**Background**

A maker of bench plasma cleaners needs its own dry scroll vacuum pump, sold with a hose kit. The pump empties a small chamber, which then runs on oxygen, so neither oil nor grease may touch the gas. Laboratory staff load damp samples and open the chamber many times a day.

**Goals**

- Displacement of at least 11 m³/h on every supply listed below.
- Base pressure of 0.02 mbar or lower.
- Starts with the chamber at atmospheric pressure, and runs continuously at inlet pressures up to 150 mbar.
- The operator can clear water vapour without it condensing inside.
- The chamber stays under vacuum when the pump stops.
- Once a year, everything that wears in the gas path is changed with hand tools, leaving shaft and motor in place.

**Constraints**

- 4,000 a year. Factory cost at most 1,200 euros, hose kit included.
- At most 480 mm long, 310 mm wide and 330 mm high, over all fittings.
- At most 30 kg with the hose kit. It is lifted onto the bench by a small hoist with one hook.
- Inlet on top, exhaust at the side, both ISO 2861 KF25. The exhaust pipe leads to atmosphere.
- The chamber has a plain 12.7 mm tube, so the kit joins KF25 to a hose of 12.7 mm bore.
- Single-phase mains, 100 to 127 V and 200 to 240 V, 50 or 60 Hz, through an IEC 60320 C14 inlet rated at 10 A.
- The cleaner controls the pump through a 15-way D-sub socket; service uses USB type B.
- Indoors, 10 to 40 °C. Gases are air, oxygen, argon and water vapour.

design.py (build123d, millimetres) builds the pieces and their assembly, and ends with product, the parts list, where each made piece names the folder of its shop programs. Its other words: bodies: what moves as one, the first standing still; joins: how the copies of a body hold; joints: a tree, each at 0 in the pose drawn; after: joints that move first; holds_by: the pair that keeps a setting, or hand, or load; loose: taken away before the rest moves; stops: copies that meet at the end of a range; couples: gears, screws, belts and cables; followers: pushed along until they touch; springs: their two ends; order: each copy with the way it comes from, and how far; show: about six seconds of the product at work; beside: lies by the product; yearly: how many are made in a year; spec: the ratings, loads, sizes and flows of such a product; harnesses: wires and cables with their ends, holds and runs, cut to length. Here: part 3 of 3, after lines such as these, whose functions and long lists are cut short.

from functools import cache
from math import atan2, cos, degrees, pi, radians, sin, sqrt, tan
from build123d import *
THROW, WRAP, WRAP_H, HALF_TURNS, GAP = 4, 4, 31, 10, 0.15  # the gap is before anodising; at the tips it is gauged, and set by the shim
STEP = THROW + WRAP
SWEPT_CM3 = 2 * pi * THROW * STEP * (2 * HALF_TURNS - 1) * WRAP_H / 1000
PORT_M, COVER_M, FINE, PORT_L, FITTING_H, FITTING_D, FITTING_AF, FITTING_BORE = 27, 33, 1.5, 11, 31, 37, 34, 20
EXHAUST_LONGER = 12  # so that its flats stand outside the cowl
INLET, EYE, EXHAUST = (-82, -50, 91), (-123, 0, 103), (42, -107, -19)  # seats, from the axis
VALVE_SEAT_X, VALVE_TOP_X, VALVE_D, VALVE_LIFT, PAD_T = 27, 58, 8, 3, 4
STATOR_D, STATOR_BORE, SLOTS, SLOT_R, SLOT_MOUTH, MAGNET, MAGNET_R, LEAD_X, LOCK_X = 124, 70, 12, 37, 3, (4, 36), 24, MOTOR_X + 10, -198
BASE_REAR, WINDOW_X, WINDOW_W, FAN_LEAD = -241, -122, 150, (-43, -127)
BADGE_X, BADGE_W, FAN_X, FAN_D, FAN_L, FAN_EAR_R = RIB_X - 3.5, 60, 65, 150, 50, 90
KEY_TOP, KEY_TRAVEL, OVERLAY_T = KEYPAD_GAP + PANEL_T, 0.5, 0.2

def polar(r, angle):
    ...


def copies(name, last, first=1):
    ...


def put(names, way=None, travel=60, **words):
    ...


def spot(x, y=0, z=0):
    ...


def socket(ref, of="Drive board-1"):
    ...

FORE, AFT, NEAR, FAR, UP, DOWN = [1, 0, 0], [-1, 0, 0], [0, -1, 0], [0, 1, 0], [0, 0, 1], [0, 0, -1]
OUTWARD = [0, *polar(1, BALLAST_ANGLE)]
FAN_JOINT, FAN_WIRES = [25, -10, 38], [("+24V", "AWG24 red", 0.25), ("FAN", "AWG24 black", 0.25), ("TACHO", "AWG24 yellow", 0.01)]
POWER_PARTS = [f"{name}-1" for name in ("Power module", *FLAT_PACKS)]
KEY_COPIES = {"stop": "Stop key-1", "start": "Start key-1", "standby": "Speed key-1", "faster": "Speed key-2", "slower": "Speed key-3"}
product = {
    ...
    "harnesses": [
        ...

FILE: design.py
        {"name": "Fan feed", "after": "Scroll screw-1",
         "ends": {"socket": {"by": "JST SM 3", "at": FAN_JOINT, "out": NEAR, "row": FORE, "mates": "Fan.plug", "fitted_in_place": True}, "drive": socket("J4")},
         "runs": [["socket", 110, spot(10, *FAN_LEAD), spot(-12, *FAN_LEAD), [-28, -32, 30], "drive"]],
         "wires": [[net, f"drive.{pin}", f"socket.{pin}", *wire] for pin, (net, *wire) in enumerate(FAN_WIRES, 1)]},
        {"name": "Fan", "after": "Fan screw-1",  # long enough to draw the cowl off, and then unplug it
         "ends": {"fan": {"on": "Fan frame-1", "by": "lead", "at": spot(FAN_X + 5, *polar(FAN_D / 2, -70)), "out": [0, *polar(1, -70)], "row": FORE},
                  "plug": {"by": "JST SM 3", "at": FAN_JOINT, "out": FAR, "row": FORE, "mates": "Fan feed.socket"}},
         "runs": [["fan", 160, [55, 50, 62], [30, 72, 50], [24, 50, 36], "plug"]],
         "wires": [[net, f"plug.{pin}", f"fan.{pin}", *wire] for pin, (net, *wire) in enumerate(FAN_WIRES, 1)]},
    ],
    "order": [
        put("Housing-1"),
        {"group": "stator", "steps": [put("Stator core-1"), put(copies("Slot liner", SLOTS), AFT), put("Stator winding-1", in_place="wound"),
                                      put(copies("Slot wedge", SLOTS), AFT, 80), put("Thermal switch-1", DOWN)]},
        put("@stator", AFT, 140), put(["Stator screw-1", "Motor grommet-1"], DOWN, 110), put(["Fan grommet-1", "Scroll dowel-1", "Bellows dowel-1"], FORE, 170),
        *[put([f"Bearing inner-{i}", f"Bearing outer-{i}"], FORE, 160) for i in (1, 2)], put("Retainer-1", FORE, 140), put(copies("Retainer screw", 4), FORE, 140),
        {"group": "bellows", "steps": [put("Rear flange-1"), put("Bellows-1", FORE), put("Front flange-1", FORE), put("Rear O-ring-1", AFT)]},
        put("@bellows", FORE, 170), put(copies("Bellows screw", 6), FORE, 180, aside={"Front flange-1": [0, 0, -THROW]}),  # still free, it rests on the axis
        {"group": "crank", "steps": [
            put("Crankshaft-1"), put("Retainer-2", FORE), *[put([f"Bearing inner-{i}", f"Bearing outer-{i}"], FORE) for i in (3, 4)],
            put("Crank washer-1", FORE), put("Crank screw-1", FORE), put("Orbiting scroll-1", FORE), put(copies("Retainer screw", 8, 5), AFT, 240),
            put("Front O-ring-1", AFT, 280), put("Weight key-1", DOWN, 110), put("Counterweight-1", AFT, 230), put("Weight screw-1", UP, 110)]},
        put("@crank", FORE, 300), put("Bellows dowel-2", FORE), put(copies("Rim screw", 6), FORE), put("Tip seal-1", FORE),
        {"group": "rotor", "steps": [put("Rotor core-1"), put(copies("Magnet", 4), AFT)]},
        put("Spacer-1", AFT, 170), put("Rotor key-1", path=[[0, 0, -8], [-120, 0, 0]]), put("@rotor", AFT, 120), put("Trim weight-1", AFT), put("Shaft nut-1", AFT),
        {"group": "cover", "steps": [put("End cover-1"), put(["Tail bearing inner-1", "Tail bearing outer-1"], FORE)]},
        put("Wave spring-1", AFT), put("@cover", AFT), put(copies("Cover screw", 3) + ["Cover plug-1"], AFT),
        {"group": "fixed scroll", "steps": [
            put("Fixed scroll-1"), put(["Tip seal-2", "Scroll O-ring-1"], AFT),
            *[put(name, FORE) for name in ("Valve pad-1", "Valve spring-1", "Valve O-ring-1", "Valve cover-1")],
            *[put(name, OUTWARD, 80) for name in ("Check spring-1", "Check ball-1", "Ballast seat-1", "Ballast O-ring-1", "Ballast spindle-1")],
            *[put(name, FORE) for name in ("Stop screw-1", "Detent ball-1", "Detent spring-1", "Detent screw-1")]]},
        put("Shim-1", FORE), put("@fixed scroll", FORE), put(copies("Scroll screw", 4), FORE, 100),
        {"group": "cowl", "steps": [put("Cowl-1"), put(["Fan frame-1", "Fan rotor-1"], AFT, 130), put(copies("Fan screw", 4), AFT, 100)]},
        put("@cowl", FORE, 100), put(copies("Cowl sleeve", 2), FORE, 80), put(copies("Cowl screw", 2), FORE, 80),
        {"group": "knob", "steps": [put("Ballast knob-1"), put("Knob clip-1", [-v for v in OUTWARD])]}, put("@knob", OUTWARD),
        put("Port O-ring-2", NEAR), put("Exhaust fitting-1", NEAR), put("Port O-ring-1", UP), put(["Port fitting-1", "Lifting eye-1"], UP),
        {"group": "drive", "steps": [put("Drive board-1"), put(POWER_PARTS, DOWN), put(["USB socket-1", "Logic socket-1"], UP)]},
        {"group": "keypad", "steps": [put("Keypad board-1"), put(copies("Lamp", 8), NEAR)]},
        {"group": "panel", "steps": [put("Panel-1"), put("Overlay-1", NEAR), put(list(KEY_COPIES.values()), FAR), put("@keypad", FAR), put(copies("Keypad screw", 5), FAR)]},
        {"group": "controller", "steps": [
            put("Tray-1"), put("@drive", UP), put(copies("Board screw", 6) + copies("Module screw", 5), UP),  # the power parts on heat paste
            put("@panel", NEAR), put(copies("Panel screw", 2), UP), put(copies("Jack screw", 2), NEAR), put("Mains inlet-1", NEAR),
            put("Earth tab-1", UP), put(copies("Earth washer", 2), UP), put(copies("Earth screw", 2), UP)]},
        put("Earth washer-3", DOWN, 80), put("Earth screw-3", DOWN, 80),
        put("@controller", DOWN, 90), put(copies("Tray screw", 4) + copies("Foot", 4), DOWN), put("Bonding screw-1", path=[[0, 0, 12], [0, -60, 0]]), put(["USB cap-1", "Logic cap-1"], NEAR),
        put(["Hose-1", "Hose wire-1", "Hose adapter-1", "Centring ring-1"], NEAR), put("Centring O-ring-1", UP), put(["Clamp-1", "Clamp nut-1"], UP),
        put(["Hose clip-1", "Clip screw-1"], UP), put(["Hose clip-2", "Clip screw-2"], UP),
    ],
    "beside": ["Hose-1", "Hose wire-1", "Hose adapter-1", "Centring ring-1", "Centring O-ring-1", "Clamp-1", "Clamp nut-1", *copies("Hose clip", 2), *copies("Clip screw", 2)],
    "show": [
        {"move": {"start": KEY_TRAVEL}, "seconds": 0.3},
        {"move": {"start": 0}, "light": True, "seconds": 0.3},
        {"move": {"motor": 720, "fan": 1080, "exhaust valve": VALVE_LIFT}, "seconds": 2.5, "steady": True},
        {"move": {"motor": 1080, "fan": 1620, "ballast": 90, "check valve": -1}, "seconds": 1.25, "steady": True},
        {"move": {"motor": 1800, "fan": 2700, "exhaust valve": 0}, "seconds": 2.5, "steady": True},
    ],
    "spec": {
        "mates": [["Port fitting-1", "KF25 flange", spot(*INLET[:2], INLET[2] + FITTING_H), UP],
                  ["Exhaust fitting-1", "KF25 flange", spot(EXHAUST[0], EXHAUST[1] - FITTING_H - EXHAUST_LONGER, EXHAUST[2]), NEAR],
                  ["Hose adapter-1", "KF25 flange"], ["Centring ring-1", "KF25 ring"], ["Clamp-1", "KF25 clamp"]],
        "vacuum": ["Housing-1", "Fixed scroll-1", "Orbiting scroll-1", "Bellows-1"],
        "wetted": ["Housing-1", "Fixed scroll-1", "Orbiting scroll-1", "Bellows-1", "Rear flange-1", "Front flange-1", "Valve pad-1", "Valve cover-1",
                   *copies("Tip seal", 2), "Port fitting-1", "Exhaust fitting-1"],
        "meets": ["O2", "water vapour"], "mbar": 0.007, "range_c": [10, 40], "rpm": 1800, "volts": 230, "watts": 280, "grams": 27100,
        "swept_cm3": round(SWEPT_CM3),
        "flows": [{"of": "air", "bar": 1, "in": spot(*INLET[:2], INLET[2] + 24), "out": spot(-8, -STEP * HALF_TURNS, 12)},  # closed pockets carry it inward
                  {"of": "air", "bar": 1, "in": spot(VALVE_SEAT_X - 6), "out": spot(EXHAUST[0], EXHAUST[1] - 24 - EXHAUST_LONGER, EXHAUST[2]),
                   "open": {"exhaust valve": VALVE_LIFT}, "shut": {"exhaust valve": 0}}],
        "loads": [{"joint": "motor", "newton_metres": 3.5}, {"on": "Lifting eye-1", "newtons": 260, "way": UP}],
    },
}
